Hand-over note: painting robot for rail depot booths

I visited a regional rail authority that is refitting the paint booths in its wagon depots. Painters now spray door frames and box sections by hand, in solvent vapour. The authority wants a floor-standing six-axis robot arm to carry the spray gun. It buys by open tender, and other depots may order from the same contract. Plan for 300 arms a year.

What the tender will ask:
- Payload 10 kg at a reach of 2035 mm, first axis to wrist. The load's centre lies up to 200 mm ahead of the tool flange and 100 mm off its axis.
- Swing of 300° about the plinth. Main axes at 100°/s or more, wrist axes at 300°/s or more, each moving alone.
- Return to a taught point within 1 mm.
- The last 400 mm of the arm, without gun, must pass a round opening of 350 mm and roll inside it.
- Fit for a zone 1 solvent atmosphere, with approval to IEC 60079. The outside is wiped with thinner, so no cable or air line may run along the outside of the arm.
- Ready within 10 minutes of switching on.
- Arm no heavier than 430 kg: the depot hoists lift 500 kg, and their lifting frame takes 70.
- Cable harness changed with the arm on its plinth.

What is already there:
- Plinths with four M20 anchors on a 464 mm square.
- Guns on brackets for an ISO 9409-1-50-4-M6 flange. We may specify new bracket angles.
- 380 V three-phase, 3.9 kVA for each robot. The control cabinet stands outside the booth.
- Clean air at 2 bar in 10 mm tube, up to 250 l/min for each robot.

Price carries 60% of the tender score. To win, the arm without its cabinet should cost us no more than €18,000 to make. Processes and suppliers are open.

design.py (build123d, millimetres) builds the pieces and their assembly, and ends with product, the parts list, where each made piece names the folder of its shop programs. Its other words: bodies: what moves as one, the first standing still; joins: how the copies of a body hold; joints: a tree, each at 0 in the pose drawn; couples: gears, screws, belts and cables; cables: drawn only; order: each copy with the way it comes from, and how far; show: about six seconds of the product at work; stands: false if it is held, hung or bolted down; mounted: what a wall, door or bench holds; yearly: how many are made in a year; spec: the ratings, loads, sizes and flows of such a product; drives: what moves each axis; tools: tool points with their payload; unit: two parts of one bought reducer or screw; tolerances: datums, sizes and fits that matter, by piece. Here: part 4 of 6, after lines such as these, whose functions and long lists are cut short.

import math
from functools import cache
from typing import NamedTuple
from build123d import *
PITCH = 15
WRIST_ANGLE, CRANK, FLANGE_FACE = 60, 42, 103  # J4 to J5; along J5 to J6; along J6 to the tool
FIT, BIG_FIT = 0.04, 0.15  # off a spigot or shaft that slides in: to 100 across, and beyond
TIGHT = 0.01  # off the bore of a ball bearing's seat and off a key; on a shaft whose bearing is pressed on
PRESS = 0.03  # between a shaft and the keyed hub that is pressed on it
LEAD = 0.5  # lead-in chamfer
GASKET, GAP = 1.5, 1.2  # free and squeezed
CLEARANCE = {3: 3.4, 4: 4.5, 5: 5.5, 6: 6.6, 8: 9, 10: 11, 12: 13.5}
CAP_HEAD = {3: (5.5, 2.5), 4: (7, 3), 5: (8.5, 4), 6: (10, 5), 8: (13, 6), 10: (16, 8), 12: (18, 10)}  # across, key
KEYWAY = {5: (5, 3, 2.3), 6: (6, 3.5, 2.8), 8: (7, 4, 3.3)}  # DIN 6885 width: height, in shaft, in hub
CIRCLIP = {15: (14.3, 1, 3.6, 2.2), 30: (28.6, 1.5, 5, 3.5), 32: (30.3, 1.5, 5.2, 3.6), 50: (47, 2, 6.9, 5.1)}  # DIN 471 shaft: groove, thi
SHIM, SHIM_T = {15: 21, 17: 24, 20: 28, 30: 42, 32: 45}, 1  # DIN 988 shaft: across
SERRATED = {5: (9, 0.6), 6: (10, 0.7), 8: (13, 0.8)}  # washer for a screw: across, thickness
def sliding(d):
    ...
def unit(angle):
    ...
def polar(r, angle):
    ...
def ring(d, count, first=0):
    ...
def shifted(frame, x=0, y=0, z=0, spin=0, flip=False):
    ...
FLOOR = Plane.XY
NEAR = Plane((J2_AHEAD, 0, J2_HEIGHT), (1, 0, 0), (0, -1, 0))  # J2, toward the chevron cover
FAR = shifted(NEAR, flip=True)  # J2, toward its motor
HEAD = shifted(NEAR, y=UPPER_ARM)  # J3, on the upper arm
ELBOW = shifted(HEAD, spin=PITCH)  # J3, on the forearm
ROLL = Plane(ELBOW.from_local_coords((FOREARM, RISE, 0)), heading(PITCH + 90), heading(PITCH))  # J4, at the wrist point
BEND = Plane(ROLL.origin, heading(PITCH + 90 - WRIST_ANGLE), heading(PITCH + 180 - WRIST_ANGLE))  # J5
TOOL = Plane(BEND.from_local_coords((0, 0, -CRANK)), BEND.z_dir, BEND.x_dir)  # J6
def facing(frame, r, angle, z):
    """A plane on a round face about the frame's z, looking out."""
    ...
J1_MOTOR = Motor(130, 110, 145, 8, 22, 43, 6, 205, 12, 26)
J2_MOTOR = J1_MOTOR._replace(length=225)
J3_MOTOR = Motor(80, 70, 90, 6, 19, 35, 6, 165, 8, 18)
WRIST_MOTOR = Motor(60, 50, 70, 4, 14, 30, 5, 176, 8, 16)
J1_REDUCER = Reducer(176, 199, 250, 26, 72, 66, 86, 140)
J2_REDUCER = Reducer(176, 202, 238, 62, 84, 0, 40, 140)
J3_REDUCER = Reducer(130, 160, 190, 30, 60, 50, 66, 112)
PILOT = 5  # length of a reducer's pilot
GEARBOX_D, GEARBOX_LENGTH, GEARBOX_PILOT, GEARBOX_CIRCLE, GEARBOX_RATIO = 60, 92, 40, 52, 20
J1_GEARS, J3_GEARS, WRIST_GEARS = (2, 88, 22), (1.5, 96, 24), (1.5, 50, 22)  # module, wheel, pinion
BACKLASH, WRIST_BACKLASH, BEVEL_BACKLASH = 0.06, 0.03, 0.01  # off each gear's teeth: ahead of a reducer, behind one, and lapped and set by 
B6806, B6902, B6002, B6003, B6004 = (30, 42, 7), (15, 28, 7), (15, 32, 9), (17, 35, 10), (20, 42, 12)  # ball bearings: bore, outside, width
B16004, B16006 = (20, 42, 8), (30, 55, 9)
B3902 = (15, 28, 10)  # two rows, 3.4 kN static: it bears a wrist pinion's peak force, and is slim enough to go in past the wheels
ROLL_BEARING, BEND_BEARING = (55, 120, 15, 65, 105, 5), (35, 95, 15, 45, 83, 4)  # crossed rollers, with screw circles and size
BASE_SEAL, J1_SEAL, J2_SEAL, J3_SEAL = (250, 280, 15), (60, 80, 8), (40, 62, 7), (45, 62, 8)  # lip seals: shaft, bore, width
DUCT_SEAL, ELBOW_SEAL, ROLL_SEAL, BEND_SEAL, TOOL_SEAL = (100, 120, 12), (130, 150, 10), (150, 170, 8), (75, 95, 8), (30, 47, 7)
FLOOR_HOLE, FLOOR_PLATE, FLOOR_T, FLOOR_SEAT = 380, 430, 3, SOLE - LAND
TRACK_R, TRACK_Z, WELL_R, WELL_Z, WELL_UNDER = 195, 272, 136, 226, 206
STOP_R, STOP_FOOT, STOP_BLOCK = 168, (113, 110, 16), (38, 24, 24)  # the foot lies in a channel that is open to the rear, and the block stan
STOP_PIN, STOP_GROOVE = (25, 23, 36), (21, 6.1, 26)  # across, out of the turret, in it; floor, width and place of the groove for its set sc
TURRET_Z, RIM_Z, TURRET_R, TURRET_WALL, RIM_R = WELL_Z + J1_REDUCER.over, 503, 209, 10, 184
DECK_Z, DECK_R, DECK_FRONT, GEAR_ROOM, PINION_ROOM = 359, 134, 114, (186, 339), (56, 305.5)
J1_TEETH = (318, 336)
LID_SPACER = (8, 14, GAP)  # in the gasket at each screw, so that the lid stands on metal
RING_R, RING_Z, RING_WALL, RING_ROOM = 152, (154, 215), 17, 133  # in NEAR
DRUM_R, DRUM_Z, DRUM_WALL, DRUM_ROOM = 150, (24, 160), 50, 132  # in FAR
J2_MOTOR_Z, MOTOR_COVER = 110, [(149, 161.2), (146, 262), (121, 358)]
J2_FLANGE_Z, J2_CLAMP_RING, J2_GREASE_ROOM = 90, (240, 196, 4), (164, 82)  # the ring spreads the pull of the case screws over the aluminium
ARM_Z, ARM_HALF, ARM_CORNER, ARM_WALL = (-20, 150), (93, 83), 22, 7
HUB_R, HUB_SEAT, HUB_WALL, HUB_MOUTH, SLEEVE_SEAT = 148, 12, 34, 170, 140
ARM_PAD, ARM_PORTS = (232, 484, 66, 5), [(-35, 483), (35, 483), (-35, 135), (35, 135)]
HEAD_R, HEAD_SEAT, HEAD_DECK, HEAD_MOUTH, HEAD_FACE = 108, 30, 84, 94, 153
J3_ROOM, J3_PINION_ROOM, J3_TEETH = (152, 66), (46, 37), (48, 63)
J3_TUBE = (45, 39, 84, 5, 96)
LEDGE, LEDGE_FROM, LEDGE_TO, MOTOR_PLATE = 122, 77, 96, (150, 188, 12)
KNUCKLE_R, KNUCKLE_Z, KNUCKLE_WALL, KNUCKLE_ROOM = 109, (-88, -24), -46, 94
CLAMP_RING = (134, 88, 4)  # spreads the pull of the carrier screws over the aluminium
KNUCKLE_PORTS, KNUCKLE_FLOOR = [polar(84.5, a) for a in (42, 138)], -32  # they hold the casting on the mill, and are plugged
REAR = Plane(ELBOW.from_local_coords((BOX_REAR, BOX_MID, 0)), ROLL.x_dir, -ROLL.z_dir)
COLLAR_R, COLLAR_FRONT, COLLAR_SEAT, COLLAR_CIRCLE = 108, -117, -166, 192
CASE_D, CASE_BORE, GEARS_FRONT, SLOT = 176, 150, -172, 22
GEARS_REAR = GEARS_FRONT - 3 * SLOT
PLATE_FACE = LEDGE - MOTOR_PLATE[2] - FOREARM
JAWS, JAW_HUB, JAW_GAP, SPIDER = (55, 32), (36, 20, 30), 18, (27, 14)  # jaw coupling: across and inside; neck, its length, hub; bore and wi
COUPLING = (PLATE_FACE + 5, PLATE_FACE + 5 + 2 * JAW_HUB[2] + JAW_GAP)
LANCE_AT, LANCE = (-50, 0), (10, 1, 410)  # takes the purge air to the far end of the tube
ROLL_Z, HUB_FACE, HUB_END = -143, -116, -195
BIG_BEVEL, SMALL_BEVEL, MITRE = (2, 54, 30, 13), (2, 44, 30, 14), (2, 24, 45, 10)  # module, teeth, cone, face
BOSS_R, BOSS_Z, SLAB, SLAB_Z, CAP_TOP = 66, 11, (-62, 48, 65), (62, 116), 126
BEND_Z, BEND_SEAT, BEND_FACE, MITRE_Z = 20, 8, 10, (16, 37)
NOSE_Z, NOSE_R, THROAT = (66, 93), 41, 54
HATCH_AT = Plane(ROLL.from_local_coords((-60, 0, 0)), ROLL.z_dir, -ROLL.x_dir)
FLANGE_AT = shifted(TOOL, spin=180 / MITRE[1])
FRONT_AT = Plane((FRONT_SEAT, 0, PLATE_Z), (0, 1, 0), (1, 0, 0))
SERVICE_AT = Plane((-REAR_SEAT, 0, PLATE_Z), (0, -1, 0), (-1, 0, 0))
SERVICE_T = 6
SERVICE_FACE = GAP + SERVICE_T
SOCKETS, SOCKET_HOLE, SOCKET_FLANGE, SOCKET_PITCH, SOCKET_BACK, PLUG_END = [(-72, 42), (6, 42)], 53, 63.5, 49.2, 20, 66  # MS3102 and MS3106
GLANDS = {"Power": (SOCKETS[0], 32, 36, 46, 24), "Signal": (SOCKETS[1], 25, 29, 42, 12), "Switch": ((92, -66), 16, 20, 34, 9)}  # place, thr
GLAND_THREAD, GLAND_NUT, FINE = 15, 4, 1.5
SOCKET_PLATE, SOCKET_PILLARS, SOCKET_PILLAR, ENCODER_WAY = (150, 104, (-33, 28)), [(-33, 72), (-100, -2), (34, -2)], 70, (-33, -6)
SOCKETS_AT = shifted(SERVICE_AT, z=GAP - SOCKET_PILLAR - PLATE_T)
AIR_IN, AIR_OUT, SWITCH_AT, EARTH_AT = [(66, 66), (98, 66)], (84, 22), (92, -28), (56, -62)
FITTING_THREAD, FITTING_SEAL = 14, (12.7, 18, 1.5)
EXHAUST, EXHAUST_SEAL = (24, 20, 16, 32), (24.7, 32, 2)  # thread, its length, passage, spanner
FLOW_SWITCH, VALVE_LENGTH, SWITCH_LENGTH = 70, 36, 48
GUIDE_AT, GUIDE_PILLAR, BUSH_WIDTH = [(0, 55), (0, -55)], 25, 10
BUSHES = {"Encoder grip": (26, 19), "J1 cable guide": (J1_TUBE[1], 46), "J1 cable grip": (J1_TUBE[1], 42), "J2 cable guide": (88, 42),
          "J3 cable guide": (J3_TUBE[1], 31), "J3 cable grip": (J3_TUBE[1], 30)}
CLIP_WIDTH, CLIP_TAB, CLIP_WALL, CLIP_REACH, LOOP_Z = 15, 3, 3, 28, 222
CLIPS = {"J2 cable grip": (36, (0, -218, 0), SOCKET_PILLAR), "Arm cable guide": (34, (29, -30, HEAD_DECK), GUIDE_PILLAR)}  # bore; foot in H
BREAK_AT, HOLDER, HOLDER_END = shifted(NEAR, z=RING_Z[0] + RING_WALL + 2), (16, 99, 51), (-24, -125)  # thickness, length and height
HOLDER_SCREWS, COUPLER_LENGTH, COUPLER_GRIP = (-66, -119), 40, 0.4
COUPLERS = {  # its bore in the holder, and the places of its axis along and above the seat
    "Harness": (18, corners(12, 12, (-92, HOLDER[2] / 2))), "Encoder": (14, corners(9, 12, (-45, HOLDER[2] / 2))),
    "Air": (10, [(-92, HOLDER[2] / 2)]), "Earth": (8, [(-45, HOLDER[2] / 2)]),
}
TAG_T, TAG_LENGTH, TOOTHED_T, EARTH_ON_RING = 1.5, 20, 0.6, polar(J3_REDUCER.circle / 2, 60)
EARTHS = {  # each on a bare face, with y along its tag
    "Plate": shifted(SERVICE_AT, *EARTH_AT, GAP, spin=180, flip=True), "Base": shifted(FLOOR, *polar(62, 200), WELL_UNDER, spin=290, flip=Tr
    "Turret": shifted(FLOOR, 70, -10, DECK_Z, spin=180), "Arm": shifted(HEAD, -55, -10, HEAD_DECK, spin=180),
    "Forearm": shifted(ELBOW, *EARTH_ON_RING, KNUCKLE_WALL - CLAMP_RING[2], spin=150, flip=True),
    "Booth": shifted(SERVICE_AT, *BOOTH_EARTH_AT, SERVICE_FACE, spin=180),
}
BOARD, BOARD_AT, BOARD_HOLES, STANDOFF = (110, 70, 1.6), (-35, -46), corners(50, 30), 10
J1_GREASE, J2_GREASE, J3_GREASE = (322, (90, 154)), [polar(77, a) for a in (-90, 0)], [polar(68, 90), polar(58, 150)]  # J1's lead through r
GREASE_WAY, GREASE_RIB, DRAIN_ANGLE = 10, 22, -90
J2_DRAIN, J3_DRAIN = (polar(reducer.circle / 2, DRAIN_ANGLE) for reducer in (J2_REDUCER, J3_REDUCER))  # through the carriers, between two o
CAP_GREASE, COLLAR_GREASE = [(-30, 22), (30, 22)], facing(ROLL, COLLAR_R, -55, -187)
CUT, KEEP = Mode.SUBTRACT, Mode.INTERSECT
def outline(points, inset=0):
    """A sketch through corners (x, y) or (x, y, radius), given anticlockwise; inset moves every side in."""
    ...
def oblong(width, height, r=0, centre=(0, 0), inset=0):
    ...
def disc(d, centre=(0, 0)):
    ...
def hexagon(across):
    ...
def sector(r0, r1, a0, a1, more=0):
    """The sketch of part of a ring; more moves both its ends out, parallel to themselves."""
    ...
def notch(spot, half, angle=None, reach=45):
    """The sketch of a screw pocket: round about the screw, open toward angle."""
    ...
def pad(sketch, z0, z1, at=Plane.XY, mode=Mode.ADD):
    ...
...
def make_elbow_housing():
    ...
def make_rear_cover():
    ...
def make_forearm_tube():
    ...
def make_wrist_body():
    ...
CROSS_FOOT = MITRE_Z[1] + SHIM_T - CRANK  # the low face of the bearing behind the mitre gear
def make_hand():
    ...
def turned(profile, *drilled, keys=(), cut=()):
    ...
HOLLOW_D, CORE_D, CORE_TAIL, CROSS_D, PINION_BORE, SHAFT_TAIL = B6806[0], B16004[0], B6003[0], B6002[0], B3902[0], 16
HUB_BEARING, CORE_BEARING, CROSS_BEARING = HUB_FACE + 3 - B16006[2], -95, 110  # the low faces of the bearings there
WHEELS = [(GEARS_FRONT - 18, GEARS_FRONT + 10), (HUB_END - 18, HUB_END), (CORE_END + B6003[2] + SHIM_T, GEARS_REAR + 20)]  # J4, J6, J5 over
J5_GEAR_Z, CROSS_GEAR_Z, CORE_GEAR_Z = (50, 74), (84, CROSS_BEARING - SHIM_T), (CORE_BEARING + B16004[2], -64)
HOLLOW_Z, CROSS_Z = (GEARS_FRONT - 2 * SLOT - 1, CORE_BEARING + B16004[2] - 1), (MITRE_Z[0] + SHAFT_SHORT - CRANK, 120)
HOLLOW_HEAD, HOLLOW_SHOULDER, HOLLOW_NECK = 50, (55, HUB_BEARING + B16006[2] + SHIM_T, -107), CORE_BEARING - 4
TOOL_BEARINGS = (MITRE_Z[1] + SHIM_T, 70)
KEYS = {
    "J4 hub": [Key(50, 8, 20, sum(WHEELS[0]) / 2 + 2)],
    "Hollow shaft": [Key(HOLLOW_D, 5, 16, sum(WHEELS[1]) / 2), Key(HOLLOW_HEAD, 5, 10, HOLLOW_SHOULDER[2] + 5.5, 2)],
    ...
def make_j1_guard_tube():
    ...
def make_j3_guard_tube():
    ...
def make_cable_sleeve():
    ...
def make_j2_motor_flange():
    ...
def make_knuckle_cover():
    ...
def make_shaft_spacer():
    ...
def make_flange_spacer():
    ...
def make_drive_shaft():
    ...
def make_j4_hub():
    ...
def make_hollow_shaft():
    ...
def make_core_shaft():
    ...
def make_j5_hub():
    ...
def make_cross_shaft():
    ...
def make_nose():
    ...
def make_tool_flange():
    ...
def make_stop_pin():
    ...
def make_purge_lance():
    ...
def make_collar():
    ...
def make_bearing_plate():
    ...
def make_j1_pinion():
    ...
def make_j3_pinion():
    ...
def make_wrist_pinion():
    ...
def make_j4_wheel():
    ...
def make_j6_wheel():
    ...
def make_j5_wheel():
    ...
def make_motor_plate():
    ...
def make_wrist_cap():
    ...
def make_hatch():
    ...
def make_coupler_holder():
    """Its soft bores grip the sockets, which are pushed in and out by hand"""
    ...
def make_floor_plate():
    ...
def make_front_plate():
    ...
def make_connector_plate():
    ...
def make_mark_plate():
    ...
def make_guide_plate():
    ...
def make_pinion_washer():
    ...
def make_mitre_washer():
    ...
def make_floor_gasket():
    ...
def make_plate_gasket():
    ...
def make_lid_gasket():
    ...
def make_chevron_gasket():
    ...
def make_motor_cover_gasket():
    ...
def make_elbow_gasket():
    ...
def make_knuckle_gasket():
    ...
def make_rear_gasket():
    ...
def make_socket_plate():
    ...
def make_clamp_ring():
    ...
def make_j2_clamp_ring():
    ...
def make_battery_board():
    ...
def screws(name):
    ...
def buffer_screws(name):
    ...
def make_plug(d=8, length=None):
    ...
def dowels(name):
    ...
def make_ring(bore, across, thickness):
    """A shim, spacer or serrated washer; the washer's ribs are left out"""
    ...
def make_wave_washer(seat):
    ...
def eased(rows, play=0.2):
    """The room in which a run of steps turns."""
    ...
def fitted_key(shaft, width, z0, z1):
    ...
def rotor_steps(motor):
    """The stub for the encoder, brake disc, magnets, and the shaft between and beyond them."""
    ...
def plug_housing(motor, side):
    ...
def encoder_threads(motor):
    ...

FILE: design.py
def make_motor(motor):
    with BuildPart() as case:
        stator, brake, spots = -0.55 * motor.length, -0.8 * motor.length, ring(motor.circle, 4, 45)
        pad(oblong(motor.frame, motor.frame, motor.frame / 9), stator, 0)
        for spot in spots:
            pad(notch(spot, CAP_HEAD[motor.screw][0] / 2 + 1), stator, -motor.flange, mode=CUT)
        turn(broken(bush([(0.9 * motor.frame, brake, stator), (sliding(motor.pilot), stator, 3)]), 0.8))
        plug_housing(motor, 1)
        turn(bush(eased(rotor_steps(motor))), mode=CUT)
        drill(holes(Plane.XY, spots, CLEARANCE[motor.screw], motor.flange), encoder_threads(motor))
    return case.part


def make_encoder(motor):
    with BuildPart() as encoder:
        end, face = -motor.length, -0.8 * motor.length
        turn(broken(bush([(0.8 * motor.frame, end, face)]), 1))
        plug_housing(motor, -1)
        turn(bush(eased(rotor_steps(motor))), mode=CUT)
        back = shifted(Plane.XY, z=end, flip=True)
        drill(holes(back, encoder_spots(motor), CLEARANCE[3], face - end), holes(back, encoder_spots(motor), CAP_HEAD[3][0] + 1, face - end - 10))
    return encoder.part


def shaft_thread(motor):
    return holes(Plane.XY.offset(motor.reach - 0.5), [(0, 0)], 6, 16, "tapped")


def make_rotor(motor):
    with BuildPart() as rotor:
        turn(broken(bush(rotor_steps(motor))))
        fitted_key(motor.shaft, motor.key, 10, motor.reach - 3)
        drill(shaft_thread(motor))
    return rotor.part


def carrier_steps(reducer):
    d = sliding(reducer.carrier)
    return [(d, 0, 22), (d + 10, 22, reducer.over - 14), (d, reducer.over - 14, reducer.over + 1)]


def input_steps(reducer, end):
    d, z = reducer.hub, reducer.over
    return [(d, z - 26, z - 18), (d + 6, z - 18, z - 10), (d, z - 10, end)]


def make_reducer_case(reducer, drilled, seal=None):
    with BuildPart() as case:
        top = reducer.over + PILOT
        turn(broken(bush([(sliding(reducer.body), 10, reducer.under), (reducer.flange, reducer.under, reducer.over), (sliding(reducer.body), reducer.over, top)]), 1))
        turn(bush(eased(carrier_steps(reducer))), mode=CUT)
        turn(bush(eased(input_steps(reducer, top))), mode=CUT)
        if seal:
            bore(seat("output seal", seal[1], 10, 10.5 + seal[2]))
        drill(*drilled, holes(Plane.XY.offset(top), ring(reducer.circle, 6, 30), GREASE_WAY + 2, PILOT))
    return case.part


def make_carrier(reducer, drilled, drain=None):
    with BuildPart() as carrier:
        turn(broken(bush(carrier_steps(reducer)), 1))
        turn(bush(eased(input_steps(reducer, reducer.over + PILOT))), mode=CUT)
        if reducer.hollow:
            rod(reducer.hollow, 0, reducer.over, mode=CUT)
        if drain:
            pad(disc(7, drain), 0, reducer.over + 1, mode=CUT)
        drill(*drilled)
    return carrier.part


def make_centre_gear(reducer, gears, z0, z1):
    with BuildPart() as gear:
        turn(bush(input_steps(reducer, z0)))
        pad(spur_sketch(*gears[:2]), z0, z1)
        rod(reducer.hollow, 0, z1, mode=CUT)
    return gear.part


def make_input_shaft():
    with BuildPart() as shaft:
        end = HUB_SEAT + J2_MOTOR_Z - 6.5
        turn(broken(bush(input_steps(J2_REDUCER, end))))
        bore(seat("motor shaft", J2_MOTOR.shaft, end, end - J2_MOTOR.reach))
        keyway(J2_MOTOR.shaft, J2_MOTOR.key, end - J2_MOTOR.reach, end)
    return shaft.part


GEARBOX_OUT = [(48, -44, -14), (20, -14, COUPLING[0] - PLATE_FACE), (SHAFT_TAIL - TIGHT, COUPLING[0] - PLATE_FACE, COUPLING[0] - PLATE_FACE + JAW_HUB[2] - SHAFT_SHORT)]
GEARBOX_END = BOLTS["Coupling screw"]._replace(points=[(0, 0)]).tapped(ROLL.offset(PLATE_FACE))
GEARBOX_IN = [(26, 6.5 - GEARBOX_LENGTH, -70), (32, -70, -62), (26, -62, -56), (10, -56, -44.4)]
GEARBOX_THREADS = [holes(Plane.XY, ring(GEARBOX_CIRCLE, 4, 45), 4, 10, "tapped"), holes(shifted(Plane.XY, z=-GEARBOX_LENGTH, flip=True), ring(WRIST_MOTOR.circle, 4, 45), 4, 10, "tapped")]


def make_gearbox():
    with BuildPart() as case:
        turn(broken(bush([(GEARBOX_D - 0.5, 1 - GEARBOX_LENGTH, 0), (sliding(GEARBOX_PILOT), 0, 3)])))
        pad(oblong(GEARBOX_D, GEARBOX_D, 5), -GEARBOX_LENGTH, 20 - GEARBOX_LENGTH)
        bore(seat("motor", WRIST_MOTOR.pilot, -GEARBOX_LENGTH, 7 - GEARBOX_LENGTH))
        turn(bush(eased(GEARBOX_IN + GEARBOX_OUT)), mode=CUT)
        drill(*GEARBOX_THREADS)
    return case.part


def make_gearbox_output():
    with BuildPart() as shaft:
        turn(broken(bush(GEARBOX_OUT)))
        key, middle = KEYS["Drive shaft"][0], COUPLING[0] - PLATE_FACE + JAW_HUB[2] / 2
        fitted_key(key.shaft, key.width, middle - key.length / 2, middle + key.length / 2)
        drill(GEARBOX_END)
    return shaft.part


def make_coupling_hub(first):
    (across, inside), (neck, shoulder, length), key = JAWS, JAW_HUB, KEYS["Drive shaft"][0]
    with BuildPart() as hub:
        turn(broken(bush([(neck, 0, shoulder), (across, shoulder, length)], [(key.shaft, 0, length)])))
        for angle in range(first, 360, 120):
            pad(sector(inside / 2, across / 2 - LEAD, angle - 17, angle + 17), length, length + (JAW_GAP + SPIDER[1]) / 2)
        keyway(key.shaft, key.width, 0, length)
    return hub.part


def make_spider():
    (across, inside), (hole, width) = JAWS, SPIDER
    with BuildPart() as spider:
        turn(bush([(inside - 0.2, 0, width)], [(hole, 0, width)]))
        for angle in range(30, 360, 60):
            pad(sector(hole / 2 + 1, across / 2 - 1, angle - 13, angle + 13), 0, width)
    return spider.part


def make_gearbox_input():
    with BuildPart() as shaft:
        turn(bush(GEARBOX_IN))
        bore(seat("motor shaft", WRIST_MOTOR.shaft, GEARBOX_IN[0][1], -60))
        keyway(WRIST_MOTOR.shaft, WRIST_MOTOR.key, -GEARBOX_LENGTH, -60)
    return shaft.part


def roller_track(size, land, play):
    """One side of the gap between a crossed roller bearing's rings, z rising."""
    r, middle = (size[3] + size[4]) / 4 + 0.5, size[2] / 2
    return [(r + land, 0), (r + land, middle - 3 + land - play), (r + 3 + play, middle), (r + land, middle + 3 - land + play), (r + land, size[2])]


def roller_threads(size):
    return holes(Plane.XY.offset(size[2]), ring(size[3], 8, 22.5), size[5], size[2], "tapped through")


def make_roller_inner(size):
    with BuildPart() as inner:
        turn(broken([(size[0] / 2, 0), *roller_track(size, -2, 0), (size[0] / 2, size[2])]))
        drill(roller_threads(size))
    return inner.part


def make_roller_outer(size):
    with BuildPart() as outer:
        turn(broken([(size[1] / 2, 0), (size[1] / 2, size[2]), *roller_track(size, 1, 0.06)[::-1]]))
        top, spots, d = Plane.XY.offset(size[2]), ring(size[4], 8, 22.5), size[5]
        drill(holes(top, spots, CLEARANCE[d], size[2]), holes(top, spots, CAP_HEAD[d][0] + 1, d + 0.4))
    return outer.part


def ball_track(size):
    """The radius of the balls' circle, and of a ball."""
    return (size[0] + size[1]) / 4, 0.15 * (size[1] - size[0])


def ball_rows(size):
    return [(0, 0, share * size[2]) for share in ((0.27, 0.73) if size == B3902 else (0.5,))]


def make_ball_ring(size, outer):
    (r, ball), width = ball_track(size), size[2]
    with BuildPart() as race:
        across = (size[1], 2 * r + 1.2 * ball) if outer else (2 * r - 1.2 * ball, size[0])
        turn(broken(bush([(across[0], 0, width)], [(across[1], 0, width)]), 0.3))
        with Locations(*ball_rows(size)):
            Torus(r, ball + 0.03, mode=CUT)
    return race.part


def make_ball_cage(size):
    (r, ball), rows = ball_track(size), ball_rows(size)
    band = rows[0][2] - 0.4 * ball, rows[-1][2] + 0.4 * ball
    with BuildPart() as cage:
        turn(bush([(2 * r + 0.6 * ball, *band)], [(2 * r - 0.6 * ball, *band)]))
        with Locations(*rows), PolarLocations(r, int(1.8 * r / ball)):
            Sphere(ball)
    return cage.part


def make_lip_seal(size):
    r, room, w = size[0] / 2, (size[1] - size[0]) / 2, size[2]
    case = [(0.93, 0), (1, 0.1), (1, 0.9), (0.93, 1), (0.76, 1), (0.72, 0.28)]
    lip = [(0.3, 0.28), (0.25, 0.42), (0.38, 0.6), (0.36, 0.88), (0.23, 0.95), (-0.015, 0.72), (0.2, 0.28), (0.22, 0)]
    with BuildPart() as seal:
        turn([(r + a * room, b * w) for a, b in case] + [(r + a * w, b * w) for a, b in lip])
    return seal.part


def make_ptfe_seal(size):
    """Two lips in a stainless case, drawn as they lie on the shaft: one holds the grease in, the other wipes paint and thinner off."""
    r, out, w = size[0] / 2, size[1] / 2 + 0.04, size[2]
    case = [(out - 0.5, 0), (out, 0.5), (out, w - 0.5), (out - 0.5, w), (out - 1.5, w), (out - 1.5, 0.6 * w)]
    lips = [(2, 0.6), (0.7, 0.75), (-0.02, 0.75), (-0.02, 0.6), (1.2, 0.45), (1.2, 0.4), (-0.02, 0.2), (-0.02, 0.05), (0.7, 0.05), (2, 0.25), (2.5, 0)]
    with BuildPart() as seal:
        turn(case + [(r + a, b * w) for a, b in lips])
    return seal.part


def make_circlip(d):
    floor, thick, lug, back = CIRCLIP[d]
    with BuildPart() as clip:
        pad(oblong(3 * lug, floor / 4 + lug, centre=(0, -0.375 * floor - lug / 2)), 0, thick)
        rod(floor + 2 * lug, 0, thick, mode=KEEP)
        pad(disc(floor + 1.6 * back, (0, 0.2 * back)), 0, thick)
        rod(floor, 0, thick, mode=CUT)
        pad(oblong(lug, floor, centre=(0, -floor / 2)), 0, thick, mode=CUT)
        drill(holes(Plane.XY.offset(thick), [polar(floor / 2 + lug / 2, k * math.degrees(lug / (floor / 2 + lug / 2)) - 90) for k in (1, -1)], 0.42 * lug, thick))
    return clip.part


def make_key(width, length):
    with BuildPart() as key:
        pad(key_sketch(length - FIT, width - TIGHT), 0, KEYWAY[width][0])
    return key.part


def bevel_gear(size, front, back, key, keys=2, phase=0):
    """The apex is at the origin; front and back are the body's outlines (radius, z), from the roots of the teeth inward."""
    module, teeth, cone, face = size
    c, s = unit(cone)
    pitch, virtual = module * teeth / 2, teeth / c
    toe = 1 - face * s / pitch
    side = [(r * unit(a)[0] - pitch / c, r * math.sin(math.radians(a))) for r, a in flank(module, virtual, 3, BEVEL_BACKLASH)]
    side.insert(0, (side[0][0] - 1, side[0][1]))
    heel = [Vector(pitch + e * c, k * w, pitch * c / s - e * s) for k, run in ((-1, side), (1, side[::-1])) for e, w in run]
    root = (pitch - 1.25 * module * c, pitch * c / s + 1.25 * module * s)
    under = [(r - 2 * c, z + 2 * s) for r, z in ((root[0] * toe, root[1] * toe), root)]
    tooth = Solid.make_loft([Wire.make_polygon([p * k for p in heel]) for k in (toe + 0.001, 0.999)], ruled=True)
    with BuildPart() as gear:
        turn(broken([*front[::-1], under[0], (root[0] * toe, root[1] * toe), root, under[1], *back], 0.4))
        add([tooth.rotate(Axis.Z, 360 * (k + phase) / teeth) for k in range(teeth)])
        keyway(2 * front[-1][0], key, front[-1][1], back[-1][1], keys)
    return gear.part


def make_hollow_bevel():
    r, z0, z1 = HOLLOW_HEAD / 2, -HOLLOW_Z[1], -HOLLOW_SHOULDER[2]
    return bevel_gear(BIG_BEVEL, [(42, z0), (r, z0)], [(48, 98), (33, 98), (33, z1), (r, z1)], 5)


def make_cross_bevel():
    z0, z1 = CROSS_GEAR_Z
    return bevel_gear(BIG_BEVEL, [(42, 88), (14, 88), (14, z0), (CROSS_D / 2, z0)], [(48, 98), (14, 98), (14, z1 - 2), (12, z1), (CROSS_D / 2, z1)], 5, phase=0.5)


def make_core_bevel():
    z0, z1, r = -CORE_GEAR_Z[1], -CORE_GEAR_Z[0], (CORE_D + TIGHT - PRESS) / 2
    return bevel_gear(SMALL_BEVEL, [(32, 67.5), (18, 67.5), (18, z0), (r, z0)], [(37, 79), (17, 79), (17, z1 - 2), (14, z1), (r, z1)], 6)


def make_j5_bevel():
    z0, z1 = J5_GEAR_Z
    return bevel_gear(SMALL_BEVEL, [(32, 66.5), (24, 66.5), (24, z0), (16, z0)], [(37, 79), (28, 79), (26, z1), (16, z1)], 6, phase=0.5)


def make_mitre_gear():
    z0, z1 = MITRE_Z
    return bevel_gear(MITRE, [(13, z0), (CROSS_D / 2, z0)], [(13, 29), (13, z1), (CROSS_D / 2, z1)], 5)


def make_eye_bolt():
    with BuildPart() as eye:
        turn([(0, -27), (6.5, -27), (8, -25.5), (8, 0), (17.5, 0), (17.5, 4), (12, 11), (0, 11)])
        with Locations(Plane.XZ.shift_origin((0, 0, 30.5))):
            Torus(24.5, 6)
    return eye.part


def make_socket():
    with BuildPart() as socket:
        turn(broken(bush([(SOCKET_HOLE - 0.8, -SOCKET_BACK, 0), (57, 0, 24)])))
        pad(oblong(SOCKET_FLANGE, SOCKET_FLANGE, 5), 0, 4)
        rod(50, 10, 24, mode=CUT)
        pad(oblong(4, 4, centre=(0, 24.5)), 10, 23)
        drill(holes(Plane.XY.offset(4), socket_spots(), CLEARANCE[4], 4))
    return socket.part


def make_connector_plug():
    """Drawn as it sits on its socket, with its coupling nut and cable clamp."""
    with BuildPart() as plug:
        turn(broken(bush([(SOCKET_FLANGE - 0.5, 10, 30), (52, 30, 52), (40, 52, PLUG_END)])))
        turn(bush([(57, 10, 24)], [(49.8, 10, 24)]), mode=CUT)
        pad(oblong(4.2, 4.2, centre=(0, 24.5)), 10, 24, mode=CUT)
    return plug.part


def make_gland(name):
    """An Ex gland with its sealing ring, drawn as one"""
    _, thread, spanner, height, way = GLANDS[name]
    with BuildPart() as gland:
        turn(broken(bush([(thread, -GLAND_THREAD, 0), (spanner - 2, 0, height)]), 1))
        for z in (0, height - 18):
            pad(hexagon(spanner), z, z + 10)
        rod(way, -GLAND_THREAD, height, mode=CUT)
    return gland.part


def make_nut(thread, spanner, thickness):
    with BuildPart() as nut:
        pad(hexagon(spanner), 0, thickness)
        rod(thread, 0, thickness, mode=CUT)
    return nut.part


def make_gland_nut(name):
    return make_nut(*GLANDS[name][1:3], GLAND_NUT)


def make_fitting(d, length, passage, thread=(12, FITTING_THREAD), socket=None):
    """A part on a hollow threaded stem; without a passage of its length it is a pressure switch."""
    with BuildPart() as fitting:
        turn(broken(bush([(thread[0], -thread[1], 0), (d, 0, length)])))
        pad(hexagon(d + 1), 0, 6)
        rod(passage, -thread[1], length if passage > 3 else 4, mode=CUT)
        if socket:
            rod(socket[0], length - socket[1], length, mode=CUT)
    return fitting.part


def make_exhaust_valve():
    """It is the nut of the flow switch. Its flap and gauze are left out"""
    thread, stem, passage, spanner = EXHAUST
    with BuildPart() as valve:
        turn(broken(bush([(spanner - 1, 0, VALVE_LENGTH)], [(thread, 0, stem - 6), (passage, stem - 6, VALVE_LENGTH)])))
        pad(hexagon(spanner) - disc(thread + 2), 0, 10)
    return valve.part


def make_bonded_seal(size):
    bore, across, thick = size
    return turned(bush([(across, 0, thick)], [(bore, 0, thick)]))


def make_coupler_socket(name):
    d = COUPLERS[name][0] + COUPLER_GRIP
    with BuildPart() as socket:
        turn(broken(bush([(d - 1.5, -COUPLER_LENGTH, 6 - COUPLER_LENGTH), (d, 6 - COUPLER_LENGTH, 0)])))
        rod(d - 3, -10, 0, mode=CUT)
        pad(oblong(2, 1.5, centre=(d / 2 - 1.5, 0)), -10, -1)
    return socket.part


def make_coupler_plug(name):
    d = COUPLERS[name][0] + COUPLER_GRIP
    with BuildPart() as plug:
        turn(broken(bush([(d - 3.1, -10, 0), (d, 0, 16), (d - 1.5, 16, COUPLER_LENGTH)])))
        pad(oblong(2.2, 1.7, centre=(d / 2 - 1.5, 0)), -10, -0.5, mode=CUT)
    return plug.part


def make_air_union():
    d, end = COUPLERS["Air"][0] + COUPLER_GRIP, -COUPLER_LENGTH
    with BuildPart() as union:
        turn(broken(bush([(d - 1.5, end, end + 3), (d, end + 3, -3), (d - 1.5, -3, 0)], [(6, end, end + 16), (4, end + 16, -16), (6, -16, 0)])))
    return union.part


def make_cable_clip(name):
    bundle, eye = CLIPS[name][0], Plane.XZ.shift_origin((CLIP_REACH, 0, CLIP_TAB))
    with BuildPart() as clip:
        pad(oblong(CLIP_REACH - bundle / 2 + 8, CLIP_WIDTH, 2, ((CLIP_REACH - bundle / 2) / 2 - 2, 0)), 0, CLIP_TAB)
        rod(bundle + 2 * CLIP_WALL, -CLIP_WIDTH / 2, CLIP_WIDTH / 2, eye)
        rod(bundle, -CLIP_WIDTH, CLIP_WIDTH, eye, CUT)
        rod(CLEARANCE[5], 0, CLIP_TAB, mode=CUT)
    return clip.part


def make_standoff():
    with BuildPart() as standoff:
        pad(hexagon(5.5), 0, STANDOFF)
        rod(3, 0, STANDOFF, mode=CUT)
    return standoff.part


def make_earth_lug():
    with BuildPart() as lug:
        pad(outline([(-5, -5, 4.5), (5, -5, 4.5), (5, 7), (2, 12), (-2, 12), (-5, 7)]), 0, TAG_T)
        rod(6, -TAG_LENGTH, -8, Plane.XZ.shift_origin((0, 0, 3.2)))
        rod(5.3, 0, TAG_T, mode=CUT)
    return lug.part


def pillar_thread(length):
    return holes(Plane.XY.offset(length), [(0, 0)], 5, 10, "tapped")


def make_toothed_washer():
    with BuildPart() as washer:
        pad(outline([polar(5 if k % 2 else 4, 15 * k) for k in range(24)]), 0, TOOTHED_T)
        rod(5.3, 0, TOOTHED_T, mode=CUT)
    return washer.part


def make_pillar(length, stem):
    with BuildPart() as pillar:
        pad(hexagon(8), 0, length)
        rod(5, -stem, 0)
        drill(pillar_thread(length))
    return pillar.part


def make_cable_bush(name):
    """A rubber bush, tight in its bore; the purge air passes between the leads and through its notches. Its slit is left out"""
    across, bundle = BUSHES[name]
    with BuildPart() as grip:
        turn(broken(bush([(1.025 * across, 0, BUSH_WIDTH)], [(bundle, 0, BUSH_WIDTH)]), 1))
        for spot in ring(across, 3):
            pad(disc(5, spot), 0, BUSH_WIDTH, mode=CUT)
    return grip.part


# ---- Where the small parts stand
def place(frame, x=0, y=0, z=0, spin=0, flip=False):
    return shifted(frame, x, y, z, spin, flip).location


SQUEEZE = (GAP - GASKET) / 2
WRIST_RATIO = WRIST_GEARS[1] / WRIST_GEARS[2]
SLOTS = [GEARS_FRONT - SLOT * (k + 1) for k in range(3)]
SPACERS = [(shaft, slot) for shaft in range(3) for slot in range(3) if slot != shaft]
BEARINGS = {  # size, grams, places
    "3902": (B3902, 23, [place(at, z=z) for at in DRIVE_SHAFTS for z in (GEARS_REAR - B3902[2], GEARS_FRONT)]), "6902": (B6902, 16, [place(BEND, z=CROSS_BEARING)]),
    "6806": (B6806, 24, [place(ROLL, z=HUB_END)]), "16006": (B16006, 85, [place(ROLL, z=HUB_BEARING)]),
    "6003": (B6003, 39, [place(ROLL, z=CORE_END)]), "16004": (B16004, 50, [place(ROLL, z=CORE_BEARING)]),
    "6002": (B6002, 30, [place(BEND, z=CROSS_FOOT)]), "6004": (B6004, 68, [place(TOOL, z=z) for z in TOOL_BEARINGS]),
}
CIRCLIPS = {
    15: [place(at, z=GEARS_FRONT + B3902[2]) for at in DRIVE_SHAFTS] + [place(BEND, z=CROSS_BEARING + B6902[2])],
    30: [place(ROLL, z=WHEELS[1][0], flip=True)],
    32: [place(BEND, z=J5_GEAR_Z[1] + SHIM_T)],
    50: [place(ROLL, z=WHEELS[0][0], flip=True)],
}
SHIMS = {
    15: [place(BEND, z=z) for z in (CROSS_FOOT - SHIM_T, CROSS_GEAR_Z[0] - SHIM_T, CROSS_GEAR_Z[1])], 17: [place(ROLL, z=WHEELS[2][0] - SHIM_T)], 20: [place(TOOL, z=MITRE_Z[1])],
    30: [place(ROLL, z=z) for z in (HUB_BEARING + B16006[2], CORE_BEARING - SHIM_T)], 32: [place(BEND, z=z) for z in (J5_GEAR_Z[0] - SHIM_T, J5_GEAR_Z[1])],
}
WAVES = {28: CIRCLIPS[15], 35: [place(ROLL, z=CORE_END + B6003[2])]}
END_SCREWS = ("Cross shaft screw", "Flange shaft screw", "Core shaft screw", "Coupling screw", "Drive shaft screw")
BONDED = {d: [name for name, bolts in BOLTS.items() if bolts.bonds and bolts.d == d] for d in SERRATED}
KEYS_AT = {
    (5, 20): [place for at, z in zip(DRIVE_SHAFTS, SLOTS) for place in Key(PINION_BORE, 5, 20, z + SLOT / 2, 2).at(at)] + KEYS["Cross shaft"][1].at(BEND),
    (5, 25): [place for at in DRIVE_SHAFTS for place in KEYS["Drive shaft"][0].at(at)],
    (5, 16): KEYS["Hollow shaft"][0].at(ROLL),
    (5, 10): KEYS["Hollow shaft"][1].at(ROLL),
    (5, 28): KEYS["Core shaft"][0].at(ROLL),
    (5, 18): KEYS["Cross shaft"][0].at(BEND) + KEYS["Tool flange"][0].at(FLANGE_AT),
    (6, 20): KEYS["J5 hub"][0].at(BEND) + KEYS["Core shaft"][1].at(ROLL),
    (8, 20): KEYS["J4 hub"][0].at(ROLL),
}
PLUGS = {
    "Turret plug": [place(FLOOR, *p, TURRET_Z + 15) for p in TURRET_DRAINS] + [place(FAR, *p, DRUM_WALL) for p in DRUM_PORTS],
    "Lid plug": [place(NEAR, *p, RING_Z[0] + 8.5) for p in RING_PORTS],
    "Arm plug": [place(NEAR, *p, z - way, flip=way < 0) for z, way in zip(ARM_Z, (-1, 1)) for p in ARM_PORTS],
    "Knuckle plug": [place(ELBOW, *p, KNUCKLE_Z[1]) for p in KNUCKLE_PORTS],
    "J2 grease plug": [place(FAR, *p, J2_MOTOR_Z) for p in J2_GREASE],
    "J3 grease plug": [place(HEAD, *p, HEAD_DECK) for p in J3_GREASE],
    "J3 drain plug": [place(ELBOW, *J3_DRAIN, KNUCKLE_WALL, flip=True)],
    "Wrist grease plug": [COLLAR_GREASE.location] + [place(BEND, *p, CAP_TOP) for p in CAP_GREASE],
}
FITTINGS = [shifted(SERVICE_AT, *p, SERVICE_FACE) for p in AIR_IN] + [shifted(SERVICE_AT, *SWITCH_AT, GAP, flip=True)]
EXHAUST_AT, FLOW_AT = shifted(SERVICE_AT, *AIR_OUT, SERVICE_FACE), shifted(SERVICE_AT, *AIR_OUT, GAP, flip=True)
GLANDS_AT = {name: shifted(SERVICE_AT, *gland[0], SERVICE_FACE) for name, gland in GLANDS.items()}
PLUGS_AT = [shifted(SOCKETS_AT, *p, flip=True) for p in SOCKETS]
LANCE_FITTING = shifted(ROLL, *LANCE_AT, PLATE_FACE + MOTOR_PLATE[2])
BOARD_FRAME = shifted(SERVICE_AT, *BOARD_AT, GAP - STANDOFF, flip=True)
COUPLERS_AT = {name: [Plane(BREAK_AT.location * Pos(0, *spot) * Rot(0, 90, 0)) for spot in spots] for name, (_, spots) in COUPLERS.items()}
PLUGGED = ("Harness", "Encoder", "Earth")
CASE_HOLES = {
    "J1": [BOLTS["J1 case screw"].tapped(J1_AT), DOWELS["J1 case dowel"].seats(J1_AT)],
    "J2": [BOLTS["J2 case screw"].clear(J2_AT, J2_REDUCER.over - J2_REDUCER.under, J2_FLANGE_Z + J2_CLAMP_RING[2] + HUB_SEAT - J2_REDUCER.over), DOWELS["J2 case dowel"].seats(J2_AT)],
    "J3": [BOLTS["J3 case screw"].tapped(J3_AT), DOWELS["J3 case dowel"].seats(J3_AT)],
}
CARRIER_HOLES = {name: [BOLTS[name + " carrier screw"].tapped(at), DOWELS[name + " carrier dowel"].seats(at)] for name, at in (("J1", J1_AT), ("J2", J2_AT), ("J3", J3_AT))}


def each(places, piece):
    return [at * piece for at in places]


def bearing(name, part):
    size, _, places = BEARINGS[name]
    return each(places, make_ball_cage(size) if part == "balls" else make_ball_ring(size, part == "outer"))


def keys(width, length):
    return each(KEYS_AT[width, length], make_key(width, length))


def circlips(d):
    return each(CIRCLIPS[d], make_circlip(d))


def shims(d):
    return each(SHIMS[d], make_ring(d, SHIM[d], SHIM_T))


def bonding_washers(d):
    return each([BOLTS[name].places()[0] * Pos(0, 0, -SERRATED[d][1]) for name in BONDED[d]], make_ring(d + 0.2, *SERRATED[d]))


if __name__ == "__main__":
    assembly = Compound(children=[
        FLOOR.location * make_base(),  # Base-1
        place(FLOOR, z=FLOOR_SEAT - GAP - FLOOR_T) * make_floor_plate(),  # Floor plate-1
        place(FLOOR, z=FLOOR_SEAT - GAP + SQUEEZE) * make_floor_gasket(),  # Floor gasket-1
        place(FRONT_AT, z=GAP) * make_front_plate(),  # Front plate-1
        place(SERVICE_AT, z=GAP) * make_connector_plate(),  # Connector plate-1
        *each([place(at, z=SQUEEZE) for at in (FRONT_AT, SERVICE_AT)], make_plate_gasket()),  # Plate gasket
        GLANDS_AT["Power"].location * make_gland("Power"),  # Power gland-1
        GLANDS_AT["Signal"].location * make_gland("Signal"),  # Signal gland-1
        GLANDS_AT["Switch"].location * make_gland("Switch"),  # Switch gland-1
        place(GLANDS_AT["Power"], z=-SERVICE_T, flip=True) * make_gland_nut("Power"),  # Power gland nut-1
        place(GLANDS_AT["Signal"], z=-SERVICE_T, flip=True) * make_gland_nut("Signal"),  # Signal gland nut-1
        place(GLANDS_AT["Switch"], z=-SERVICE_T, flip=True) * make_gland_nut("Switch"),  # Switch gland nut-1
        *each([place(SERVICE_AT, *p, GAP, flip=True) for p in SOCKET_PILLARS], make_pillar(SOCKET_PILLAR, SERVICE_T)),  # Socket pillar
        SOCKETS_AT.location * make_socket_plate(),  # Socket plate-1
        PLUGS_AT[0].location * make_socket(),  # Power socket-1
        PLUGS_AT[1].location * make_socket(),  # Signal socket-1
        PLUGS_AT[0].location * make_connector_plug(),  # Power plug-1
        PLUGS_AT[1].location * make_connector_plug(),  # Signal plug-1
        place(SOCKETS_AT, *ENCODER_WAY, -3) * make_cable_bush("Encoder grip"),  # Encoder grip-1
        *each([at.location for at in FITTINGS], make_bonded_seal(FITTING_SEAL)),  # Fitting seal
        *each([place(at, z=FITTING_SEAL[2]) for at in FITTINGS[:2]], make_fitting(16, 22, 6)),  # Air inlet
        place(FITTINGS[2], z=FITTING_SEAL[2]) * make_fitting(26, SWITCH_LENGTH, 3),  # Pressure switch-1
        *each([place(at, z=-SERVICE_T, flip=True) for at in FITTINGS], make_nut(12, 18, 6)),  # Fitting nut
        FLOW_AT.location * make_fitting(EXHAUST[3] - 1, FLOW_SWITCH, EXHAUST[2], EXHAUST[:2]),  # Flow switch-1
        EXHAUST_AT.location * make_bonded_seal(EXHAUST_SEAL),  # Exhaust seal-1
        place(EXHAUST_AT, z=EXHAUST_SEAL[2]) * make_exhaust_valve(),  # Exhaust valve-1
        *each([at.location for at in EARTHS.values()], make_earth_lug()),  # Earth lug
        *each([place(at, z=TAG_T) for at in EARTHS.values()], make_toothed_washer()),  # Toothed washer
        *each([place(SERVICE_AT, *p, GAP - STANDOFF) for p in BOARD_SPOTS], make_standoff()),  # Standoff
        BOARD_FRAME.location * make_battery_board(),  # Battery board-1
        STOP_AT.location * make_stop_block(),  # Stop block-1

        *each([at.location for at in BUFFERS["J1 buffer"].seats], make_j1_buffer()),  # J1 buffer
        place(J1_DRAIN_AT, z=-1) * make_plug(12),  # J1 drain plug-1
        place(FLOOR, z=TRACK_Z - 1, flip=True) * make_lip_seal(BASE_SEAL),  # Base seal-1
        FLOOR.location * make_j1_guard_tube(),  # J1 guard tube-1
        J1_AT.location * make_carrier(J1_REDUCER, CARRIER_HOLES["J1"]),  # J1 carrier-1
        J1_AT.location * make_reducer_case(J1_REDUCER, CASE_HOLES["J1"]),  # J1 reducer-1
        J1_AT.location * make_centre_gear(J1_REDUCER, J1_GEARS, *[z - WELL_Z for z in J1_TEETH]),  # J1 centre gear-1
        FLOOR.location * make_turret(),  # Turret-1
        place(FLOOR, STOP_R, 0, TURRET_Z) * make_stop_pin(),  # Stop pin-1
        facing(FLOOR, STOP_R + STOP_GROOVE[0] / 2 + STOP_SCREW[1], 0, STOP_SCREW_AT.origin.Z).location * make_plug(*STOP_SCREW),  # Stop pin screw-1
        *each(PLUGS["Turret plug"], make_plug()),  # Turret plug
        place(FLOOR, z=DECK_Z - 1, flip=True) * make_lip_seal(J1_SEAL),  # J1 seal-1
        J1_MOTOR_AT.location * make_motor(J1_MOTOR),  # J1 motor-1
        J1_MOTOR_AT.location * make_rotor(J1_MOTOR),  # J1 rotor-1
        J1_MOTOR_AT.location * make_encoder(J1_MOTOR),  # J1 encoder-1
        *each([place(at, z=-1) for at in J1_PORTS], make_plug(12)),  # J1 grease plug
        *each([place(FLOOR, *p, DECK_Z) for p in GUIDE_AT] + [CLIP_FEET["Arm cable guide"].location], make_pillar(GUIDE_PILLAR, 8)),  # Pillar
        place(FLOOR, z=DECK_Z + GUIDE_PILLAR) * make_guide_plate(),  # Guide plate-1
        place(FLOOR, z=WELL_UNDER - 4) * make_cable_bush("J1 cable guide"),  # J1 cable guide-1
        place(FLOOR, z=DECK_Z + GUIDE_PILLAR - 3) * make_cable_bush("J1 cable grip"),  # J1 cable grip-1
        J1_MOTOR_AT.location * make_j1_pinion(),  # J1 pinion-1
        *each([place(J1_MOTOR_AT, z=J1_MOTOR.reach), place(J3_MOTOR_AT, z=J3_MOTOR.reach)], make_pinion_washer()),  # Pinion washer
        MARK_FACE.location * make_mark_plate(),  # Mark plate-1
        BACK_BLOCK_ON.location * make_j2_stop(),  # J2 stop-1
        *each([at.location for at in BUFFERS["Buffer"].seats], make_buffer()),  # Buffer
        *each([place(FLOOR, *p, RIM_Z) for p in LID_SPOTS], make_ring(*LID_SPACER)),  # Lid spacer
        place(FLOOR, z=RIM_Z + SQUEEZE) * make_lid_gasket(),  # Lid gasket-1
        FLOOR.location * make_turret_lid(),  # Turret lid-1
        *each(PLUGS["Lid plug"], make_plug()),  # Lid plug
        *each([at.location for at in EYES], make_eye_bolt()),  # Lifting eye
        BREAK_AT.location * make_coupler_holder(),  # Coupler holder-1
        *each([at.location for at in COUPLERS_AT["Harness"]], make_coupler_socket("Harness")),  # Harness socket
        *each([at.location for at in COUPLERS_AT["Harness"]], make_coupler_plug("Harness")),  # Harness plug
        *each([at.location for at in COUPLERS_AT["Encoder"]], make_coupler_socket("Encoder")),  # Encoder socket
        *each([at.location for at in COUPLERS_AT["Encoder"]], make_coupler_plug("Encoder")),  # Encoder plug
        COUPLERS_AT["Earth"][0].location * make_coupler_socket("Earth"),  # Earth socket-1
        COUPLERS_AT["Earth"][0].location * make_coupler_plug("Earth"),  # Earth plug-1
        COUPLERS_AT["Air"][0].location * make_air_union(),  # Air union-1
        place(NEAR, z=RING_Z[0] + 4) * make_lip_seal(DUCT_SEAL),  # Duct seal-1
        place(NEAR, z=RING_Z[1] + SQUEEZE) * make_chevron_gasket(),  # Chevron gasket-1
        NEAR.location * make_chevron_cover(),  # Chevron cover-1
        J2_AT.location * make_reducer_case(J2_REDUCER, CASE_HOLES["J2"]),  # J2 reducer-1
        J2_AT.location * make_carrier(J2_REDUCER, CARRIER_HOLES["J2"], (J2_DRAIN[0], -J2_DRAIN[1])),  # J2 carrier-1
        place(J2_AT, spin=90) * make_input_shaft(),  # J2 input shaft-1
        FAR.location * make_j2_motor_flange(),  # J2 motor flange-1
        place(FAR, z=J2_FLANGE_Z) * make_j2_clamp_ring(),  # J2 clamp ring-1
        *each(PLUGS["J2 grease plug"], make_plug()),  # J2 grease plug
        place(FAR, z=J2_MOTOR_Z - 7, flip=True) * make_lip_seal(J2_SEAL),  # J2 seal-1
        J2_MOTOR_AT.location * make_motor(J2_MOTOR),  # J2 motor-1
        J2_MOTOR_AT.location * make_rotor(J2_MOTOR),  # J2 rotor-1
        J2_MOTOR_AT.location * make_encoder(J2_MOTOR),  # J2 encoder-1
        place(FAR, z=DRUM_Z[1] + SQUEEZE) * make_motor_cover_gasket(),  # Motor cover gasket-1
        FAR.location * make_motor_cover(),  # Motor cover-1
        NEAR.location * make_upper_arm(),  # Upper arm-1
        *each(PLUGS["Arm plug"], make_plug()),  # Arm plug
        place(J2_DRAIN_AT, z=-1) * make_plug(12),  # J2 drain plug-1
        *each(PLUGS["J3 grease plug"], make_plug()),  # J3 grease plug
        NEAR.location * make_cable_sleeve(),  # Cable sleeve-1
        place(NEAR, z=SLEEVE_SEAT) * make_cable_bush("J2 cable guide"),  # J2 cable guide-1
        CLIP_FEET["J2 cable grip"].location * make_pillar(SOCKET_PILLAR, SERVICE_T),  # Arm pillar-1
        CLIPS_AT["J2 cable grip"].location * make_cable_clip("J2 cable grip"),  # J2 cable grip-1
        CLIPS_AT["Arm cable guide"].location * make_cable_clip("Arm cable guide"),  # Arm cable guide-1
        HEAD.location * make_j3_stop(),  # J3 stop-1
        *each([at.location for at in BUFFERS["J3 buffer"].seats], make_j3_buffer()),  # J3 buffer
        J3_AT.location * make_reducer_case(J3_REDUCER, CASE_HOLES["J3"], ELBOW_SEAL),  # J3 reducer-1
        place(J3_AT, z=10.5) * make_lip_seal(ELBOW_SEAL),  # Elbow seal-1
        J3_AT.location * make_carrier(J3_REDUCER, CARRIER_HOLES["J3"], polar(J3_REDUCER.circle / 2, DRAIN_ANGLE + PITCH)),  # J3 carrier-1
        place(J3_AT, spin=180 / J3_GEARS[1]) * make_centre_gear(J3_REDUCER, J3_GEARS, *[z - HEAD_SEAT + J3_REDUCER.over for z in J3_TEETH]),  # J3 centre gear-1
        place(HEAD, z=HEAD_DECK - 1, flip=True) * make_lip_seal(J3_SEAL),  # J3 seal-1
        J3_MOTOR_AT.location * make_motor(J3_MOTOR),  # J3 motor-1
        J3_MOTOR_AT.location * make_rotor(J3_MOTOR),  # J3 rotor-1
        J3_MOTOR_AT.location * make_encoder(J3_MOTOR),  # J3 encoder-1
        J3_MOTOR_AT.location * make_j3_pinion(),  # J3 pinion-1
        place(HEAD, z=HEAD_FACE + SQUEEZE) * make_elbow_gasket(),  # Elbow gasket-1
        HEAD.location * make_elbow_cover(),  # Elbow cover-1
        ELBOW.location * make_elbow_housing(),  # Elbow housing-1
        *each(PLUGS["Knuckle plug"], make_plug()),  # Knuckle plug
        place(ELBOW, z=KNUCKLE_WALL - CLAMP_RING[2]) * make_clamp_ring(),  # Clamp ring-1
        *each(PLUGS["J3 drain plug"], make_plug()),  # J3 drain plug
        ELBOW.location * make_j3_guard_tube(),  # J3 guard tube-1
        place(ELBOW, z=J3_TUBE[4] - BUSH_WIDTH + 2) * make_cable_bush("J3 cable guide"),  # J3 cable guide-1
        place(ELBOW, z=KNUCKLE_WALL + 6) * make_cable_bush("J3 cable grip"),  # J3 cable grip-1
        place(ELBOW, z=KNUCKLE_Z[0] - GAP + SQUEEZE) * make_knuckle_gasket(),  # Knuckle gasket-1
        ELBOW.location * make_knuckle_cover(),  # Knuckle cover-1
        place(REAR, z=SQUEEZE) * make_rear_gasket(),  # Rear gasket-1
        REAR.location * make_rear_cover(),  # Rear cover-1
        ROLL.location * make_motor_plate(),  # Motor plate-1
        LANCE_FITTING.location * make_fitting(18, 22, 4, socket=(LANCE[0] - PRESS, 14)),  # Lance fitting-1
        place(LANCE_FITTING, z=8) * make_purge_lance(),  # Purge lance-1
        *each([at.location for at in GEARBOXES_AT], make_gearbox()),  # Gearbox
        *each([place(at, spin=180) for at in GEARBOXES_AT], make_gearbox_input()),  # Gearbox input
        *each([place(at, z=PLATE_FACE) for at in DRIVE_SHAFTS], make_gearbox_output()),  # Gearbox output
        *each([at.location for at in WRIST_MOTORS_AT], make_motor(WRIST_MOTOR)),  # Wrist motor
        *each([at.location for at in WRIST_MOTORS_AT], make_rotor(WRIST_MOTOR)),  # Wrist rotor
        *each([at.location for at in WRIST_MOTORS_AT], make_encoder(WRIST_MOTOR)),  # Wrist encoder
        *each([place(at, z=COUPLING[0]) for at in DRIVE_SHAFTS], make_coupling_hub(0)),  # Coupling
        *each([place(at, z=(sum(COUPLING) - SPIDER[1]) / 2) for at in DRIVE_SHAFTS], make_spider()),  # Coupling spider
        *each([place(at, z=COUPLING[1], flip=True) for at in DRIVE_SHAFTS], make_coupling_hub(60)),  # Coupling hub
        *each([at.location for at in DRIVE_SHAFTS], make_drive_shaft()),  # Drive shaft
        *each([place(at, z=z) for at, z in zip(DRIVE_SHAFTS, SLOTS)], make_wrist_pinion()),  # Wrist pinion
        *each([place(DRIVE_SHAFTS[shaft], z=SLOTS[slot]) for shaft, slot in SPACERS], make_shaft_spacer()),  # Shaft spacer
        ROLL.location * make_forearm_tube(),  # Forearm tube-1
        ROLL.location * make_collar(),  # Collar-1
        ROLL.location * make_bearing_plate(),  # Bearing plate-1
        place(ROLL, z=ROLL_Z) * make_roller_outer(ROLL_BEARING),  # J4 outer ring-1
        place(ROLL, z=ROLL_Z) * make_roller_inner(ROLL_BEARING),  # J4 inner ring-1
        place(ROLL, z=COLLAR_FRONT - 2, flip=True) * make_ptfe_seal(ROLL_SEAL),  # J4 seal-1
        ROLL.location * make_j4_hub(),  # J4 hub-1
        ROLL.location * make_j4_wheel(),  # J4 wheel-1
        ROLL.location * make_hollow_shaft(),  # Hollow shaft-1
        ROLL.location * make_j6_wheel(),  # J6 wheel-1
        place(ROLL, flip=True) * make_hollow_bevel(),  # Hollow bevel gear-1
        ROLL.location * make_core_shaft(),  # Core shaft-1
        ROLL.location * make_j5_wheel(),  # J5 wheel-1
        place(ROLL, flip=True) * make_core_bevel(),  # Core bevel gear-1
        BEND.location * make_wrist_body(),  # Wrist body-1
        BEND.location * make_wrist_cap(),  # Wrist cap-1
        *each(PLUGS["Wrist grease plug"], make_plug()),  # Wrist grease plug
        place(BEND, z=BEND_Z + BEND_BEARING[2], flip=True) * make_roller_outer(BEND_BEARING),  # J5 outer ring-1
        place(BEND, z=BEND_Z + BEND_BEARING[2], flip=True) * make_roller_inner(BEND_BEARING),  # J5 inner ring-1
        place(BEND, z=BEND_Z - BEND_SEAL[2]) * make_ptfe_seal(BEND_SEAL),  # J5 seal-1
        BEND.location * make_j5_hub(),  # J5 hub-1
        BEND.location * make_j5_bevel(),  # J5 bevel gear-1
        BEND.location * make_cross_shaft(),  # Cross shaft-1
        BEND.location * make_cross_bevel(),  # Cross bevel gear-1
        *each([place(BEND, z=-CRANK), FLANGE_AT.location], make_mitre_gear()),  # Mitre gear
        *each([at * Pos(0, 0, -WASHER_T) for name in END_SCREWS for at in BOLTS[name].places()], make_mitre_washer()),  # Mitre washer
        BEND.location * make_hand(),  # Hand-1
        HATCH_AT.location * make_hatch(),  # Hatch-1
        TOOL.location * make_nose(),  # Nose-1
        place(TOOL, z=NOSE_Z[1] - 1, flip=True) * make_ptfe_seal(TOOL_SEAL),  # J6 seal-1
        FLANGE_AT.location * make_tool_flange(),  # Tool flange-1
        TOOL.location * make_flange_spacer(),  # Flange spacer-1
        *bearing("3902", "outer"),  # 3902 outer ring
        *bearing("3902", "balls"),  # 3902 balls
        *bearing("3902", "inner"),  # 3902 inner ring
        *bearing("6902", "outer"),  # 6902 outer ring
        *bearing("6902", "balls"),  # 6902 balls
        *bearing("6902", "inner"),  # 6902 inner ring
        *bearing("6806", "outer"),  # 6806 outer ring
        *bearing("6806", "balls"),  # 6806 balls
        *bearing("6806", "inner"),  # 6806 inner ring
        *bearing("16006", "outer"),  # 16006 outer ring
        *bearing("16006", "balls"),  # 16006 balls
        *bearing("16006", "inner"),  # 16006 inner ring
        *bearing("6003", "outer"),  # 6003 outer ring
        *bearing("6003", "balls"),  # 6003 balls
        *bearing("6003", "inner"),  # 6003 inner ring
        *bearing("16004", "outer"),  # 16004 outer ring
        *bearing("16004", "balls"),  # 16004 balls
        *bearing("16004", "inner"),  # 16004 inner ring
        *bearing("6002", "outer"),  # 6002 outer ring
        *bearing("6002", "balls"),  # 6002 balls
        *bearing("6002", "inner"),  # 6002 inner ring
        *bearing("6004", "outer"),  # 6004 outer ring
        *bearing("6004", "balls"),  # 6004 balls
        *bearing("6004", "inner"),  # 6004 inner ring
        *keys(5, 20),  # Key 5x20
        *keys(5, 16),  # Key 5x16
        *keys(5, 18),  # Key 5x18
        *keys(5, 10),  # Key 5x10
        *keys(5, 25),  # Key 5x25
        *keys(5, 28),  # Key 5x28
        *keys(6, 20),  # Key 6x20
        *keys(8, 20),  # Key 8x20
        *circlips(15),  # Circlip 15
        *circlips(30),  # Circlip 30
        *circlips(32),  # Circlip 32
        *circlips(50),  # Circlip 50
        *shims(15),  # Shim 15
        *shims(17),  # Shim 17
        *shims(20),  # Shim 20
        *shims(30),  # Shim 30
        *shims(32),  # Shim 32
        *each(WAVES[28], make_wave_washer(28)),  # Wave washer 28
        *each(WAVES[35], make_wave_washer(35)),  # Wave washer 35
        *bonding_washers(5),  # Bonding washer M5
        *bonding_washers(6),  # Bonding washer M6
        *bonding_washers(8),  # Bonding washer M8
        *dowels("J1 carrier dowel"),  # J1 carrier dowel
        *dowels("J1 case dowel"),  # J1 case dowel
        *dowels("Lid dowel"),  # Lid dowel
        *dowels("J2 stop dowel"),  # J2 stop dowel
        *dowels("J2 case dowel"),  # J2 case dowel
        *dowels("J2 carrier dowel"),  # J2 carrier dowel
        *dowels("J3 case dowel"),  # J3 case dowel
        *dowels("J3 carrier dowel"),  # J3 carrier dowel
        *dowels("Tube dowel"),  # Tube dowel
        *dowels("Motor plate dowel"),  # Motor plate dowel
        *dowels("Collar dowel"),  # Collar dowel
        *dowels("Bearing plate dowel"),  # Bearing plate dowel
        *dowels("Wrist body dowel"),  # Wrist body dowel
        *dowels("Wrist cap dowel"),  # Wrist cap dowel
        *dowels("Hand dowel"),  # Hand dowel
        *buffer_screws("J1 buffer"),  # J1 buffer screw
        *buffer_screws("Buffer"),  # Buffer screw
        *buffer_screws("J3 buffer"),  # J3 buffer screw
        *screws("Floor plate screw"),  # Floor plate screw
        *screws("Front plate screw"),  # Front plate screw
        *screws("Connector plate screw"),  # Connector plate screw
        *screws("J1 carrier screw"),  # J1 carrier screw
        *screws("J1 tube screw"),  # J1 tube screw
        *screws("Stop block screw"),  # Stop block screw
        *screws("J2 stop screw"),  # J2 stop screw
        *screws("J3 stop screw"),  # J3 stop screw
        *screws("J1 case screw"),  # J1 case screw
        *screws("J1 motor screw"),  # J1 motor screw
        *screws("Lid screw"),  # Lid screw
        *screws("Mark plate screw"),  # Mark plate screw
        *screws("Chevron cover screw"),  # Chevron cover screw
        *screws("J2 case screw"),  # J2 case screw
        *screws("J2 motor screw"),  # J2 motor screw
        *screws("Motor cover screw"),  # Motor cover screw
        *screws("J2 carrier screw"),  # J2 carrier screw
        *screws("Sleeve screw"),  # Sleeve screw
        *screws("J3 case screw"),  # J3 case screw
